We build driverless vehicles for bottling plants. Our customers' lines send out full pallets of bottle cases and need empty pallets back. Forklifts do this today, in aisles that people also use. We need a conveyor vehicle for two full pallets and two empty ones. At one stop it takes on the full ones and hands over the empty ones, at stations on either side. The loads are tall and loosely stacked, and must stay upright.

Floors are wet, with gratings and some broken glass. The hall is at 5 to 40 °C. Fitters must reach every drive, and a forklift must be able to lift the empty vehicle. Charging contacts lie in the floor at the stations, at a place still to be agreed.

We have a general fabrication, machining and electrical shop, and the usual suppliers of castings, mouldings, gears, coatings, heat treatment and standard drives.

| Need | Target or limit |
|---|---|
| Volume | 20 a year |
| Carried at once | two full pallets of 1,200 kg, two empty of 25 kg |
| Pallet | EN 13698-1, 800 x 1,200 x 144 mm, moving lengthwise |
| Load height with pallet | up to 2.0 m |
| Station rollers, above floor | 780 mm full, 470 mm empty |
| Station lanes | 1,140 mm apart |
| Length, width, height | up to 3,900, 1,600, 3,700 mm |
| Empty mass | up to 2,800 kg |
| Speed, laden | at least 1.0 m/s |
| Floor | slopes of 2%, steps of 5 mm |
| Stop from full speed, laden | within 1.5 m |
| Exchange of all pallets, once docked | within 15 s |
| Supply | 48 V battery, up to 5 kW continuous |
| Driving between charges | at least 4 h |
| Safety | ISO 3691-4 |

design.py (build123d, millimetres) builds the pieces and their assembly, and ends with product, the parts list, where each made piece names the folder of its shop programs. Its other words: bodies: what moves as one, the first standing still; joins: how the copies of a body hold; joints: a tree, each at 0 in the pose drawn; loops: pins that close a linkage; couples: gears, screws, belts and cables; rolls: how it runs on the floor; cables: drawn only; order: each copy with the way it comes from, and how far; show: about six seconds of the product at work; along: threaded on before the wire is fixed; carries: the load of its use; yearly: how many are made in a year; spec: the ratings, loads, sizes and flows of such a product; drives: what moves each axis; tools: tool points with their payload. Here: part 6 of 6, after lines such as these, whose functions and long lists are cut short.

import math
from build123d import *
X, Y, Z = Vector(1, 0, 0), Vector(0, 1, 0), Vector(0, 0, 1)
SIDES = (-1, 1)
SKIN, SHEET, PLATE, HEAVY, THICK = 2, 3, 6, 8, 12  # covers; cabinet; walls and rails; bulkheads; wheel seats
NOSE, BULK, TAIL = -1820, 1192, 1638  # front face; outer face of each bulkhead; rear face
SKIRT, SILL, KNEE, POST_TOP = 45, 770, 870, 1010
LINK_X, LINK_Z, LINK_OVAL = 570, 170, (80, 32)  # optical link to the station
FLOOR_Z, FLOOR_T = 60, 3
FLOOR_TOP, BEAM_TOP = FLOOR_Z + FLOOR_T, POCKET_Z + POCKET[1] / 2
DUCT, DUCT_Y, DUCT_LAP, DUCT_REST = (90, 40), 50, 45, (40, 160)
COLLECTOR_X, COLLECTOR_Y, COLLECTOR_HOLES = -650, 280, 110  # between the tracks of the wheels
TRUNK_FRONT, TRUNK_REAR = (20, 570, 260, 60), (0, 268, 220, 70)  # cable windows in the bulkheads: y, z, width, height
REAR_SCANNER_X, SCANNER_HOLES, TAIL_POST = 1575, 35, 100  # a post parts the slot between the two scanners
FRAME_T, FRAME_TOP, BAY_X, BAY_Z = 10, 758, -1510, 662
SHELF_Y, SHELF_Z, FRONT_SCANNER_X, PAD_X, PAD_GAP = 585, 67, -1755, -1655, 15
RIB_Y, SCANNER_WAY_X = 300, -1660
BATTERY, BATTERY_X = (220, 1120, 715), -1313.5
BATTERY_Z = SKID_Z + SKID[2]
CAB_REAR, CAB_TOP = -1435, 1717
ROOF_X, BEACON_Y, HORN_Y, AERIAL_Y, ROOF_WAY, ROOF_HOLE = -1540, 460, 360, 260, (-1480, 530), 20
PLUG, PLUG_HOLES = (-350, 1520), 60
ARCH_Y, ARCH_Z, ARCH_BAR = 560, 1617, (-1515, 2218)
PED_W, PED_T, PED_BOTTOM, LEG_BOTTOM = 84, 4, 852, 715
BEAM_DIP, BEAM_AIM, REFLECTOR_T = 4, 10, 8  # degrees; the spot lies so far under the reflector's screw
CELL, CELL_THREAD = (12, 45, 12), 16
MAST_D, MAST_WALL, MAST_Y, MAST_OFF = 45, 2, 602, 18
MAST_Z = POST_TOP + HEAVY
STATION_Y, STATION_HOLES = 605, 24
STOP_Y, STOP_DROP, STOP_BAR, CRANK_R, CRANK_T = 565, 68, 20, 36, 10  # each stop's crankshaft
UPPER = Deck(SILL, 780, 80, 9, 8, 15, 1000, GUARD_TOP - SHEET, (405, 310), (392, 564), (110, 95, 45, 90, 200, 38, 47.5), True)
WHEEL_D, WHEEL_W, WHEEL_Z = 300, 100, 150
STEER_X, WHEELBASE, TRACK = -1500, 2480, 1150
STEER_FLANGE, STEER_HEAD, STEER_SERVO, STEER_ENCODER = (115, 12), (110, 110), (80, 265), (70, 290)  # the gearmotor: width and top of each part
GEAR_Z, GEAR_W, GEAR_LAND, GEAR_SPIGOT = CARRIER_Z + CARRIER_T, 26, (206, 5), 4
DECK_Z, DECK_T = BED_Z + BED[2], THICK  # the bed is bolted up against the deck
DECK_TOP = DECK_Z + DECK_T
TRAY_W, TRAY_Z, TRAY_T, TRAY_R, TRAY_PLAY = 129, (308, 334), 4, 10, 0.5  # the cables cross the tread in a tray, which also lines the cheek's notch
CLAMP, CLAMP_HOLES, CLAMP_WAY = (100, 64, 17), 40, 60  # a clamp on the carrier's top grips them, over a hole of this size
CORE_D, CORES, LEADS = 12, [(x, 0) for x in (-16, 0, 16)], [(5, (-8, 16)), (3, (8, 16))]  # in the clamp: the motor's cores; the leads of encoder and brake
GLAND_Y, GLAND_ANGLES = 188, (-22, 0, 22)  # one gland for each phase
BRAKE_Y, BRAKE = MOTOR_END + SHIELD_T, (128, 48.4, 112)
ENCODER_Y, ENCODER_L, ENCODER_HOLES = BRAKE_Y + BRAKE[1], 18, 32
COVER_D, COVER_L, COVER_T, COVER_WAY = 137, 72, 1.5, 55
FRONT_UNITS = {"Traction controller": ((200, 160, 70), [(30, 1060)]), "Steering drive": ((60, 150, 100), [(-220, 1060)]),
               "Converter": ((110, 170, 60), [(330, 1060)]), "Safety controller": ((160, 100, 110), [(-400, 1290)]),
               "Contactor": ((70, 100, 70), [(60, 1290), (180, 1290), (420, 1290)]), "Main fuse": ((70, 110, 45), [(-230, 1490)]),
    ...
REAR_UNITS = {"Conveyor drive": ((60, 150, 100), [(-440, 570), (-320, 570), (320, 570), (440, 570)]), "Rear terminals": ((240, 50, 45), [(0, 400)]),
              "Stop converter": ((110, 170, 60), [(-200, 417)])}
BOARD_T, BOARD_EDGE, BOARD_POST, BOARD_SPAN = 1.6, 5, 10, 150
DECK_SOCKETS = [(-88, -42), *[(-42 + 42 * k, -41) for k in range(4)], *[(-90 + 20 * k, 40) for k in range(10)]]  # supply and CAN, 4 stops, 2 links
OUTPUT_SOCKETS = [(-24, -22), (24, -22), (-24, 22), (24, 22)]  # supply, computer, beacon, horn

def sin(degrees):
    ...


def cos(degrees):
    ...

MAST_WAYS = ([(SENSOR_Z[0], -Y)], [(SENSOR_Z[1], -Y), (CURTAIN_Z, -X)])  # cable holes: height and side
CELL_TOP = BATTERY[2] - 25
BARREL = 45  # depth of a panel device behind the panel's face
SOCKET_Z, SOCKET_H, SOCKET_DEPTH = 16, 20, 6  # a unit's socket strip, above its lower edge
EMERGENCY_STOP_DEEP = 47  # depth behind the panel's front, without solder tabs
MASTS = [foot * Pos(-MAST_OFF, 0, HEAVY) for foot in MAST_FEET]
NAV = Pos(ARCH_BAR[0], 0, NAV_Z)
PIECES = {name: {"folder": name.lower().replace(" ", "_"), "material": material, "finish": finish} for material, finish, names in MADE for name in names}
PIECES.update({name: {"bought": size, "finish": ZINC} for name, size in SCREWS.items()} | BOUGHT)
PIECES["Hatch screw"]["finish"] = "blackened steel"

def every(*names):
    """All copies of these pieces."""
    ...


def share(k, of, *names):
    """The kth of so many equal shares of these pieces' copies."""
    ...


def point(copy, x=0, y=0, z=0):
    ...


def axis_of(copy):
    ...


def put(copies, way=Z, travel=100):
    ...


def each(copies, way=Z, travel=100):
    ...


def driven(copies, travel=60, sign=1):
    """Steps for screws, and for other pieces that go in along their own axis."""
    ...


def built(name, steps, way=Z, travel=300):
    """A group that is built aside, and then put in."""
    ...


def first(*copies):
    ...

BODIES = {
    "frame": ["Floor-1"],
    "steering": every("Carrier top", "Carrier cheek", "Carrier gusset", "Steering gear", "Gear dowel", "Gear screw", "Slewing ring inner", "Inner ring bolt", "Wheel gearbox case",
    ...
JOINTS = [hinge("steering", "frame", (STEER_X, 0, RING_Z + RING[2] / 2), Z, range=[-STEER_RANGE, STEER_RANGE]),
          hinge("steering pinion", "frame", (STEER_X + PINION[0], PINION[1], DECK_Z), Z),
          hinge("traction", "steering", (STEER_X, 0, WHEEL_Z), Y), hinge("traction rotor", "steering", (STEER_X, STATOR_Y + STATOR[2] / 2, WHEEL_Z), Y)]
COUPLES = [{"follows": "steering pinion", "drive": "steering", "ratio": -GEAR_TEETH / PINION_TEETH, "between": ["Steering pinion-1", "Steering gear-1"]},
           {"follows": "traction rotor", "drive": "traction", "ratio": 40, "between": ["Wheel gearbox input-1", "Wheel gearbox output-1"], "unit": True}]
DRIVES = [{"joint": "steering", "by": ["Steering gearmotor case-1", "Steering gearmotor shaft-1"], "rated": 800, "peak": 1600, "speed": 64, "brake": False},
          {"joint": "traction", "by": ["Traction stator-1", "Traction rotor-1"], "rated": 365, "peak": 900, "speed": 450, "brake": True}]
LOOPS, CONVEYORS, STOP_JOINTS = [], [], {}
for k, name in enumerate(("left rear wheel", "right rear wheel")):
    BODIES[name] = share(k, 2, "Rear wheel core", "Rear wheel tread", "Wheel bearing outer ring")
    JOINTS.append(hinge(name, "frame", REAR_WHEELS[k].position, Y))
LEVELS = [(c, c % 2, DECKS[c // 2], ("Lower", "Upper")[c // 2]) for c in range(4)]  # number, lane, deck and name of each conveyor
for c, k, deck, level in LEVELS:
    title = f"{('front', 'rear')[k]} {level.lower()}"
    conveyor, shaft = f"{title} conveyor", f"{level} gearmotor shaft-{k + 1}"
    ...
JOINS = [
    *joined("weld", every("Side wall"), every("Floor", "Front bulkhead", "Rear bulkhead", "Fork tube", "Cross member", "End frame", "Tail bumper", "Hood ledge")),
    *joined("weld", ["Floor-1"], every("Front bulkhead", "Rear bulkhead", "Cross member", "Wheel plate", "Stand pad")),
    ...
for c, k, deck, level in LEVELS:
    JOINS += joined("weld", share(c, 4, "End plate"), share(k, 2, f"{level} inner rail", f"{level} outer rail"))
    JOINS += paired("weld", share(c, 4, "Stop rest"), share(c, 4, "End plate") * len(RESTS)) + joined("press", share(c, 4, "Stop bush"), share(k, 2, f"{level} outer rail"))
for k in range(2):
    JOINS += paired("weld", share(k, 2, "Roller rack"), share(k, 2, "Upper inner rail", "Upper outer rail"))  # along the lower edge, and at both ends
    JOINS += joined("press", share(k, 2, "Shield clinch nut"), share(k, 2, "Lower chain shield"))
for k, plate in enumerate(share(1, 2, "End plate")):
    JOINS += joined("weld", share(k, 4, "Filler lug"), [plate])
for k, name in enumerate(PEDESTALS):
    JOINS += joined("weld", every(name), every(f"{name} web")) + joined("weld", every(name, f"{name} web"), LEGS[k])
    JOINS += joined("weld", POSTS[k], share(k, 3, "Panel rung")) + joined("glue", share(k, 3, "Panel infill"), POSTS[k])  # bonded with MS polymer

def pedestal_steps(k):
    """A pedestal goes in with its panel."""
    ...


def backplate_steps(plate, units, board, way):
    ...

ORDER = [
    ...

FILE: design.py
    *built("front backplate", [*backplate_steps("Front", FRONT_UNITS, "Output board", -X), put("Backplate grommet-1", -X, 20)], -X, 400),
    *driven(share(0, 2, "Backplate screw"), 400),
    *built("arch", [first("Arch base-1"), put(every("Arch tie"), Z, 30), put("Arch cheek-1", -Y, 20), put("Arch bar-1", Z, 40), put("Arch cheek-2", Y, 20),
                    *each(every("Scanner mast", "Scanner plate"), Z, 20), put(every("Navigation scanner body", "Navigation scanner optics"), Z, 20), *driven(every("Navigation scanner screw"))], Z, 300),
    *driven(every("Arch screw"), 40), put(every("Battery tray", "Battery cells"), -Y, 1300), put(every("Battery keeper"), Z, 150), *driven(every("Battery keeper bolt"), 150),
    *[step for k in range(3) for step in pedestal_steps(k)], put(every("Outer leg shim", "Middle leg shim"), Z, 320), *driven(every("Leg bolt", "Side marker"), 30),
    put(every("Arch tie washer"), X, 100), *driven(every("Arch tie screw"), 30),
    *[step for k in range(2) for step in built(f"top rail {k + 1}", [first(f"Top rail-{k + 1}"), put(share(k, 2, "Head spigot"), -Z, 20),
                                                                      *driven(share(k, 2, "Top rail screw", "Rail plug"))], Z, 100)],
    *driven(every("Post head screw"), 30),
    *built("near mast", [first("Mast foot-1"), put("Near mast-1", Z, 20), put("Mast sensor-1", Z, 170), *driven(["Clip screw-1"]), put("Mast plug-1", Z, 30)], -Y, 150),
    *built("far mast", [first("Mast foot-2"), put("Far mast-1", Z, 20), put("Mast gusset-1", X, 30), put("Light grid-1", Z, 620), put("Mast sensor-2", Z, 170),
                        *driven(every("Clip screw")[1:]), put("Mast plug-2", Z, 30)], Y, 150),
    *driven(every("Mast bolt"), 40),
    *built("cabinet hood", [first("Hood skin-1"), put("Hood cheek-1", -Y, 20), put("Hood cheek-2", Y, 20), *driven(every("Hood pin"), 20),
                            *driven(every("Display") + share(2, 3, "Cover grip", "Cover grip lever"), 20), *driven(every("Display screw") + share(2, 3, "Grip screw"), 30)],
           -Vector(axis_of("Hood pin-1")), 230),
    *driven(every("Hood screw"), 20),
    *built("nose", [first("Nose cover-1"), *driven(every("Nose pin"), 20), *driven(share(0, 2, "Emergency stop body", "Emergency stop head", "Reset button") + every("Key switch")),
                    *driven(every("Nose nut") + share(0, 2, "Emergency stop nut"), 60, -1), *driven(share(0, 2, "Emergency stop contacts"), 30, -1)], -X, 270), *driven(every("Nose screw"), 20),
    *built("rear hood", [first("Rear hood-1"), *driven(every("Rear hood pin"), 20), *driven(share(1, 2, "Emergency stop body", "Emergency stop head", "Reset button") + every("Signal lamp")),
                         *driven(every("Hood nut") + share(1, 2, "Emergency stop nut"), 60, -1), *driven(share(1, 2, "Emergency stop contacts"), 30, -1)], Z, 330), *driven(every("Rear hood screw"), 20),
    *[step for k in range(2) for step in [*built(f"rear cover {k + 1}", [first(f"Rear cover-{k + 1}"), *driven(share(k, 3, "Cover grip", "Cover grip lever"), 20),
                                                                           *driven(share(k, 3, "Grip screw"), 20)], Y * SIDES[k], 30),
                                          *each(share(k, 2, "Front cover", "Hatch"), Y * SIDES[k], 30)]],
    *driven(every("Cover screw", "Rear cover screw", "Hatch screw"), 30),
    *built("door", [first("Rear door-1"), *driven(every("Door pin"), 20)], X, 30), *driven(every("Door bolt", "Door knob", "Door knob stud"), 40),
]

# ---- Cables
# 48 V: battery, 300 Ah > plug (160 A) > main fuse, 125 A, beside the plug > two contactors (150 A) in series > traction controller (75 A, 185 A for 10 s)
#   and switched terminals. Every lead that only the main fuse protects is 35 mm2 (14 mm, 160 A); every thinner one has its own fuse where it begins.
#   The switched terminals feed the steering drive (25 A, peak 50 A; 6 mm2, fuse 32 A) and, through the power trunk (2 x 10 mm2, fuse 50 A), the rear terminals:
#   four conveyor drives (2 x 10 A, 2 x 3 A, peak twice that) and the stop converter (10 A). The decks work only while the vehicle stands.
#   A third contactor joins the floor collector (100 A) to the main fuse for charging.
#   All current returns through the battery monitor's shunt. It has no dial, and tells the computer the charge: at 40 % the vehicle goes to charge, at 20 % it parks.
# Precharge: behind the first contactor > 6 A fuse > precharge relay > 2.2 ohm > switched terminals. The safety controller closes that contactor and the relay;
#   22 A at first charges the drives' 20 mF in 0.25 s, and the second contactor closes only when the traction controller reads within 3 V of the battery.
# 48 V for control: main fuse > control fuse, 16 A, beside it > battery guard > terminals > converter (4 A), in 6 mm2 from the control fuse to the terminals.
#   The key's first contact switches the guard, and so the whole vehicle: off, it draws 2 mA. The guard also opens by itself after a minute under 42 V.
# 24 V for control: converter, 20 A > fused terminals > safety controller, scanners, computer, radio, output board and safety relay, 6 A in all.
# 24 V for the decks: stop converter, 20 A, on switched 48 V > rear terminals > both deck boards, each fused at 10 A and taking 8.5 A with all four stops stalled.
# Traction motor: traction controller, by three single cores of 25 mm2 (12 mm, 130 A) up the steering axis.
#   Its safety encoder, beside them, commutates it, and is looped on to the safety controller's speed monitor.
# Traction brake (1.25 A): safety relay, with one force-guided contact in each pole and a varistor across the coil. The safety controller
#   works each channel from an output of its own, and reads both back before every start.
# Beacon and horn: switches of the output board, worked by the computer.
# Steering gearmotor with its safety encoder: steering drive, one hybrid cable; the encoder is looped on to the safety controller. Both limit switches: safety controller.
# Conveyor gearmotors, with brakes and Hall sensors: one conveyor drive each, one hybrid cable each in the right-hand duct.
# Stop motors (1 A, held to 2 A) with their up and down switches: bridges and inputs of their lane's deck board, by the left-hand duct.
#   A pallet's top boards break a beam for all of their 1,200 mm. Each deck's inner beams slow and halt a pallet;
#   it is home when it breaks both of them, has broken and cleared the gap beam at its entry, and leaves the other one clear.
#   A stop rises only while its gap beam is clear, and drops only after the conveyor has backed a pallet off it.
#   The vehicle drives only with all eight stops up, and a conveyor hands over only with that side's stop down.
# Stop buttons, stop stations, the key's second contact, reset buttons and the four safety scanners: safety controller, the rear ones through the signal trunk.
#   A scanner takes torque off traction and steering, and lets the brake fall; a stop button, or a scanner at a station, also opens both contactors. Nothing has a fan.
#   It picks the scanners' fields by speed and steering angle. They don't see the flanks, so in turns and at stations it holds the wheel to 0.3 m/s, and the horn sounds.
# Pendant sockets and release buttons: safety controller. A hand pendant drives at creep speed; for towing, the brake lifts while a button is held.
#   With a flat battery, 24 V for this comes in by the socket.
# Navigation scanner, display, mast sensors, light grid, radio and CAN to all drives and deck boards: navigation computer, the rear ones through the CAN trunk.
#   An echo at a mast sensor from within the length of the lanes is a load that is too high, and halts the conveyors.
# The five cables of the drive unit are rated for 180 degrees of twist a metre, and twist over the 600 mm from the carrier's clamp to the cabinet.
# All others are tied down every 200 mm. Each motor and sensor has a keyed plug; ties and plugs are left out
CABLES, TAKEN = [], {}
PORTS = {"Traction controller": 9, "Steering drive": 5, "Converter": 2, "Safety controller": 26, "Safety relay": 3, "Contactor": 4, "Main fuse": 4, "Navigation computer": 13,
         "Radio": 3, "Front terminals": 16, "Conveyor drive": 2, "Rear terminals": 17, "Stop converter": 2,
         "Control fuse": 3, "Battery guard": 4, "Battery monitor": 4, "Precharge fuse": 2, "Precharge relay": 3, "Precharge resistor": 2}
MAIN_LEAD = 14
RED, BLACK, ORANGE, SIGNAL = "red rubber", "black rubber", "orange rubber", "grey rubber"


def lay(d, points, finish=BLACK, steered_to=0):
    """A cable through these corners, each rounded; the first steered_to of them turn with the drive unit."""
    spots, through = [Vector(*p) for p in points], []
    legs = [b - a for a, b in zip(spots, spots[1:])]

    def mark(k, p, way):
        if not through or (p - Vector(*through[-1][1])).length > 0.5:
            through.append(["steering" if k < steered_to else "frame", [round(v, 1) for v in p], [round(v, 3) for v in way.normalized()]])
    mark(0, spots[0], legs[0])
    for k, (p, a, b) in enumerate(zip(spots[1:], legs, legs[1:]), 1):
        a, b, half, r = a.normalized(), b.normalized(), a.get_angle(b) / 2, 3.6 * d
        if half < 1:
            mark(k, p, a)
            continue
        mark(k, p - a * (r * sin(half) / cos(half)), a)
        mark(k, p + (b - a).normalized() * (r / cos(half) - r), a + b)
        mark(k, p + b * (r * sin(half) / cos(half)), b)
    mark(len(spots), spots[-1], legs[-1])
    CABLES.append({"d": d, "finish": finish, "through": through})


def port(copy):
    """The next free way in a unit's socket strip."""
    name, k = copy.rpartition("-")[0], TAKEN.get(copy, 0)
    TAKEN[copy] = k + 1
    w, h, depth = {**FRONT_UNITS, **REAR_UNITS}[name][0]
    return point(copy, (w - 8) * ((k + 0.5) / PORTS[name] - 0.5), SOCKET_Z - h / 2, depth - SOCKET_DEPTH)


def socket(board, spot):
    return point(board, *spot, BOARD_T)


def at_x(p, x):
    return x, p.Y, p.Z


def patch(d, a, b, x, finish=BLACK):
    """From one socket to another, in a loop that stands off to x."""
    lay(d, [a, at_x(a, x), at_x(b, x), b], finish)


def up_to_cabinet(x, y, end):
    """The last corners of a cable that rises through the cabinet's floor."""
    return [(x, y, FRAME_TOP + 90), at_x(end, x), end]


def from_trunk(x, y, z, end):
    """From behind the front bulkhead, over the drive deck, to the cabinet."""
    return [(60 - BULK, y, z), (x, y, z), *up_to_cabinet(x, y, end)]


def to_rear(y, z, end, x):
    """From a duct through the rear bulkhead, up to a socket on the rear backplate."""
    return [(x, y, z), at_x(end, x), end]


TRACTION, STEERING, SAFETY, COMPUTER, TERMINALS, REAR_TERMINALS = ("Traction controller-1", "Steering drive-1", "Safety controller-1", "Navigation computer-1",
                                                                  "Front terminals-1", "Rear terminals-1")
FUSE, CONTROL_FUSE, GUARD, MONITOR = "Main fuse-1", "Control fuse-1", "Battery guard-1", "Battery monitor-1"
OUTPUTS = [socket("Output board-1", spot) for spot in OUTPUT_SOCKETS]
DUCT_Z, TRUNK_Z, OVER_DUCT = BEAM_TOP + 14, TRUNK_FRONT[1], BEAM_TOP + DUCT[1] + 30

# Battery and cabinet
for s, end, finish in ((1, port(FUSE), RED), (-1, port(MONITOR), BLACK)):
    y = PLUG[0] + 10 * s
    lay(MAIN_LEAD, [(BATTERY_X, y, BATTERY_Z + CELL_TOP), (BATTERY_X, y, PLUG[1]), (CAB_REAR + 55, y, PLUG[1])], finish)
    patch(MAIN_LEAD, Vector(CAB_REAR, y, PLUG[1]), end, -1560, finish)
for a, b, x in ((FUSE, CONTROL_FUSE, -1550), (FUSE, "Contactor-2", -1600), ("Contactor-2", "Contactor-1", -1585), ("Contactor-1", TRACTION, -1572),
                ("Contactor-1", TERMINALS, -1640), ("Contactor-3", FUSE, -1615), ("Contactor-2", "Precharge fuse-1", -1572)):
    patch(MAIN_LEAD, port(a), port(b), x, RED)
for b, x in ((MONITOR, -1655), (TRACTION, -1585)):
    patch(MAIN_LEAD, port(TERMINALS), port(b), x)
for a, b, x in ((CONTROL_FUSE, GUARD, -1530), (CONTROL_FUSE, MONITOR, -1575), (GUARD, TERMINALS, -1655), ("Precharge fuse-1", "Precharge relay-1", -1545),
                ("Precharge relay-1", "Precharge resistor-1", -1535), ("Precharge resistor-1", TERMINALS, -1665)):
    patch(6, port(a), port(b), x, RED)
patch(6, port(GUARD), port(TERMINALS), -1648)
for b, d, x in (("Converter-1", 8, -1600), ("Converter-1", 8, -1612), (STEERING, 12, -1600), (SAFETY, 5, -1590), (COMPUTER, 5, -1580), ("Radio-1", 5, -1670)):
    patch(d, port(TERMINALS), port(b), x)
patch(5, port(TERMINALS), OUTPUTS[0], -1575)
patch(8, port(TERMINALS), port("Safety relay-1"), -1615)
for b in (*every("Contactor", "Safety relay", "Precharge relay"), TRACTION, STEERING, COMPUTER):
    patch(4, port(SAFETY), port(b), -1625, SIGNAL)
patch(4, port(COMPUTER), OUTPUTS[1], -1545, SIGNAL)
for b in ("Radio-1", TRACTION, STEERING, MONITOR):
    patch(5, port(COMPUTER), port(b), -1575, SIGNAL)

# Roof, arch and display
for unit, end, z in (("Beacon-1", OUTPUTS[2], 1600), ("Horn-1", OUTPUTS[3], 1610), ("Aerial-1", port("Radio-1"), 1620)):
    start = point(unit, z=-BARREL)
    lay(4, [start, (start.X, start.Y, z), (-1560, end.Y, z), at_x(end, -1560), end] if unit != "Aerial-1" else [start, (start.X, start.Y, end.Z), end])
end, y = port(COMPUTER), ARCH_Y - HEAVY - 5
lay(7, [NAV.position, (ARCH_BAR[0], 0, ARCH_BAR[1] - 32), (ARCH_BAR[0], y, ARCH_BAR[1] - 32), (-1400, y, 1870), (*ROOF_WAY, CAB_TOP + 50), (*ROOF_WAY, CAB_TOP - 60),
        (-1590, 400, CAB_TOP - 90), at_x(end, -1590), end])
end = port(COMPUTER)
lay(7, [point("Display-1"), point("Display-1", z=-45), at_x(end, -1570), end], SIGNAL)

# Drive unit: five cables lie in the tray, rise through the clamp and the slewing ring, and twist on their way up into the cabinet
WAY_Z, TWIST_X, TWIST_Z = TRAY_Z[0] + TRAY_T + CORE_D / 2, -1665, GEAR_Z + CLAMP[2] + 20
HOLE_Y, HOLE_Z = BRAKE_Y + COVER_WAY, WHEEL_Z + COVER_D / 2


def clamped(x, y, z):
    """From the tray at height z, straight up through the clamp."""
    return [(STEER_X + x, y, z), (STEER_X + x, y, TWIST_Z)]


encoder, relay = port(TRACTION), port("Safety relay-1")
for (d, spot), start, end in zip(LEADS, ([(STEER_X - 1.8, HOLE_Y, WHEEL_Z + 25)], [(STEER_X + 2.6, ENCODER_Y, WHEEL_Z + 42), (STEER_X + 2.6, HOLE_Y, HOLE_Z - 12)]),
                                 ([at_x(encoder, TWIST_X), encoder], [(TWIST_X, encoder.Y + 15, encoder.Z), at_x(relay, TWIST_X), relay])):
    lay(d, [*start, (start[0][0], HOLE_Y, WAY_Z + 9), *clamped(*spot, WAY_Z + 9), *end], SIGNAL, len(start) + 3)  # tied to the middle core
for k, (angle, spot) in enumerate(zip(GLAND_ANGLES, CORES)):
    end, x = port(TRACTION), STEER_X + (WAY_Z - WHEEL_Z) * sin(angle) / cos(angle)
    lay(CORE_D, [point(f"Motor gland-{k + 1}", z=-9), (x, GLAND_Y, WAY_Z), *clamped(*spot, WAY_Z), at_x(end, TWIST_X), end], ORANGE, 4)
for drive in (TRACTION, STEERING):
    patch(5, port(drive), port(SAFETY), -1635, SIGNAL)
start = point("Steering gearmotor case-1", -STEER_SERVO[0] / 2 - 10, 0, STEER_SERVO[1] - 10)
lay(13, [start, *up_to_cabinet(start.X, start.Y, port(STEERING))], ORANGE)

# Front end
for k, s in enumerate(SIDES):
    top = point(f"Limit switch-{k + 1}", z=DECK_Z + 18)
    lay(4, [top, (top.X, top.Y, 600), (-1590, s * 185, 720), *up_to_cabinet(-1590, s * 185, port(SAFETY))], SIGNAL)
    z, way = (DECK_TOP + BAY_Z) / 2, SHELF_Z + THICK + 30
    lay(6, [(FRONT_SCANNER_X + 52, s * SHELF_Y, way), (SCANNER_WAY_X, s * SHELF_Y, way), (SCANNER_WAY_X, s * SHELF_Y, z), (-1690, s * 205, z),
            *up_to_cabinet(-1690, s * 205, port(SAFETY))], SIGNAL)
    button = f"Emergency stop contacts-{k + 1}"
    lay(5, [point(button, z=-EMERGENCY_STOP_DEEP), point(button, z=-EMERGENCY_STOP_DEEP - 25), (-1702, s * 195, 700), *up_to_cabinet(-1702, s * 195, port(SAFETY))], SIGNAL)
    for n, device in enumerate((f"Pendant socket-{k + 1}", f"Release button-{k + 1}")):
        x = -1708 + 7 * n
        lay(5, [point(device, z=-BARREL), point(device, z=-BARREL - 70), (x, s * (RIB_Y + 60), z - 15), (x, s * 206, z - 15), *up_to_cabinet(x, s * 206, port(SAFETY))], SIGNAL)
for button, aside, unit in (("Key switch-1", -4, GUARD), ("Key switch-1", 4, SAFETY), ("Reset button-1", 0, SAFETY)):
    y = point(button, aside).Y - 45
    lay(4, [point(button, aside, 0, -BARREL), point(button, aside, 0, -BARREL - 30), (-1700, y, 680), *up_to_cabinet(-1700, y, port(unit))], SIGNAL)

# Masts
for k, (mast_number, z, way) in enumerate((m, z, way) for m in (0, 1) for z, way in MAST_WAYS[m]):
    foot, step, y = MASTS[mast_number], (0, 2.5, -2.5)[k], (-95, 105, 98)[k]
    x, side = foot.position.X + step, foot.position.Y
    start = (foot * Pos(way * MAST_D / 2) * Pos(0, 0, z - MAST_Z)).position
    lay(4, [(start.X + step * (k < 2), start.Y, z), (x, side, z), (x, side, POST_TOP - 30), (-1165 + 2 * step, side, PED_BOTTOM + 30), (-1165 + 2 * step, side, TRUNK_Z + 14),
            (-1165 + 2 * step, y, TRUNK_Z + 14), (-1680, y * 0.6, TRUNK_Z + 14), *up_to_cabinet(-1680, y * 0.6, port(COMPUTER))], SIGNAL)

# Trunks and charging leads
for d, y, z, (x, shift), front, finish in ((16, 18, DUCT_Z + 2, (-1630, 80), TERMINALS, BLACK), (10, -14, DUCT_Z + 2, (-1600, -72), SAFETY, SIGNAL),
                                           (7, -14, DUCT_Z + 12, (-1580, -88), COMPUTER, SIGNAL)):
    lay(d, [*from_trunk(x, shift, TRUNK_Z, port(front))[::-1], (60 - BULK, y, z), *to_rear(y, z, port(REAR_TERMINALS), 1310)], finish)

for y, side, end, finish in ((-14, 115, port(TERMINALS), BLACK), (14, 132, port("Contactor-3"), RED)):
    lay(MAIN_LEAD, [(COLLECTOR_X, COLLECTOR_Y + y, FLOOR_Z), (COLLECTOR_X, COLLECTOR_Y + y, 130), (COLLECTOR_X - 150, side, 170), (COLLECTOR_X - 260, side, OVER_DUCT),
                    (60 - BULK, side, OVER_DUCT), *from_trunk(-1600, side, TRUNK_Z, end)], finish)
for k, s in enumerate(SIDES):
    x, y = -6 * k, -24 - 6 * k
    lay(5, [point(f"Stop station base-{k + 1}"), (0, s * STATION_Y, 990), (24, s * STATION_Y, 965), (24, s * STATION_Y, 650 + 10 * k), (x, y, 650 + 10 * k),
            (x, y, DUCT_Z + 8), (60 - BULK, y, DUCT_Z + 8), *from_trunk(-1645, y - 32, TRUNK_Z - 12, port(SAFETY))], SIGNAL)

# Conveyor gearmotors
for c, k, deck, level in LEVELS:
    side, _, worm, _, length, _, back = deck.gearbox
    start, y = point(f"{level} gearmotor case-{k + 1}", -side / 2 - length, worm, -back), 38 + 13 * c
    lay(10, [start, (start.X, y, start.Z), (start.X + 15, y, DUCT_Z + 2), *to_rear(y, DUCT_Z + 2, port(f"Conveyor drive-{c + 1}"), 1352 + 12 * c)], ORANGE)

# Stops
for k, sign in enumerate(SIDES):
    ends, runs = [socket(f"Deck board-{k + 1}", spot) for spot in DECK_SOCKETS], []
    for c in (k, k + 2):
        for motor in share(c, 4, "Stop motor case"):
            runs.append([point(motor, 145, 0, -22 if c < 2 else -30)])
    for cell in share(k, 2, "Lower photocell", "Upper photocell"):
        back = CELL[1] - CELL[2] - 5
        start = point(cell, CELL[0] / 2 - back * sin(BEAM_DIP), 0, -back)
        runs.append([start, Vector(start.X, start.Y, 425 + 7 * len(runs) % 28)])
    for link in every("Optical link"):
        if point(link).X * sign > 0:
            start = point(link, z=-30)
            runs.append([start, Vector(start.X, math.copysign(170, start.Y), start.Z), Vector(start.X, math.copysign(170, start.Y), OVER_DUCT)])
    for n, (run, end) in enumerate(zip(runs, ends[1:])):
        y, z, last = -35 - 4.2 * n, DUCT_Z - 3 + 10 * k, run[-1]
        if last.X > UPPER.outer:  # by way of the junction box on that side
            box = point(f"Junction box-{1 + (last.Y > 0)}", z=-30) + X * (20 if abs(last.Y) > STOP_Y else 0)
            near = math.copysign(STOP_Y, box.Y)
            lay(4, [run[0], (last.X, last.Y, box.Z + 120), (box.X, near, box.Z + 60), (box.X, near, box.Z + 10), box + Z * 10], SIGNAL)
            run = [box - Z * 10, Vector(box.X, math.copysign(400, box.Y), box.Z - 10)]
            last = run[-1]
        lay(4, [*run, (last.X, y, last.Z), (last.X, y, z), *to_rear(y, z, end, 1275 + 5 * k)], SIGNAL)
    patch(6, port(REAR_TERMINALS), ends[0], 1292)

# Rear housing
for unit in every("Conveyor drive", "Stop converter", "Stop converter"):
    patch(8, port(REAR_TERMINALS), port(unit), 1338)
for device, depth in [*[(c, EMERGENCY_STOP_DEEP) for c in share(1, 2, "Emergency stop contacts")], ("Reset button-2", BARREL), ("Signal lamp-1", BARREL)]:
    end = port(REAR_TERMINALS)
    lay(4, [point(device, z=-depth), point(device, z=-depth - 60), at_x(end, 1420), end], SIGNAL)
for s in SIDES:
    end = port(REAR_TERMINALS)
    lay(6, [(REAR_SCANNER_X - 52, s * SHELF_Y, FLOOR_TOP + 30), (1410, s * SHELF_Y, FLOOR_TOP + 30), at_x(end, 1410), end], SIGNAL)

RAISED, FAR_DOWN = {name: 90 for name in STOP_JOINTS}, {name: 0 for name, far in STOP_JOINTS.items() if far}
product = {
    "name": "Two-lane, two-level pallet conveyor AGV",
    "yearly": 20,
    "pieces": PIECES,
    "bodies": BODIES,
    "joins": JOINS,
    "joints": JOINTS,
    "loops": LOOPS,
    "couples": COUPLES,
    "drives": DRIVES,
    "rolls": {"along": [-1, 0, 0], "driven_by": "traction",
              "wheels": [["traction", "Drive tyre-1"], ["left rear wheel", "Rear wheel tread-1"], ["right rear wheel", "Rear wheel tread-2"]]},
    "tools": [{"on": f"{level} inner rail-{k + 1}", "at": [SIDES[k] * LINK_X, 0, deck.z + deck.d / 2], "payload_kg": 1200 if deck is UPPER else 25} for c, k, deck, level in LEVELS],
    "carries": [{"on": share(k, 2, f"{level} roller tube"), "newtons": 11800 if deck is UPPER else 250} for c, k, deck, level in LEVELS],
    "cables": CABLES,
    "order": ORDER,
    "show": [{"move": RAISED, "seconds": 0.7}, {"move": {"traction": -460}, "seconds": 1.6}, {"move": FAR_DOWN, "seconds": 0.7},
             {"move": dict(zip(CONVEYORS, (600, 600, -450, -450))), "seconds": 2, "steady": True}, {"move": RAISED, "seconds": 0.7},
             {"move": {"steering": 70}, "seconds": 1}, {"move": {"steering": -40}, "seconds": 1.2}],
    "spec": {"size": [3460, 1324, 3290], "grams": 2150000, "volts": 48, "watts": 5000},
}
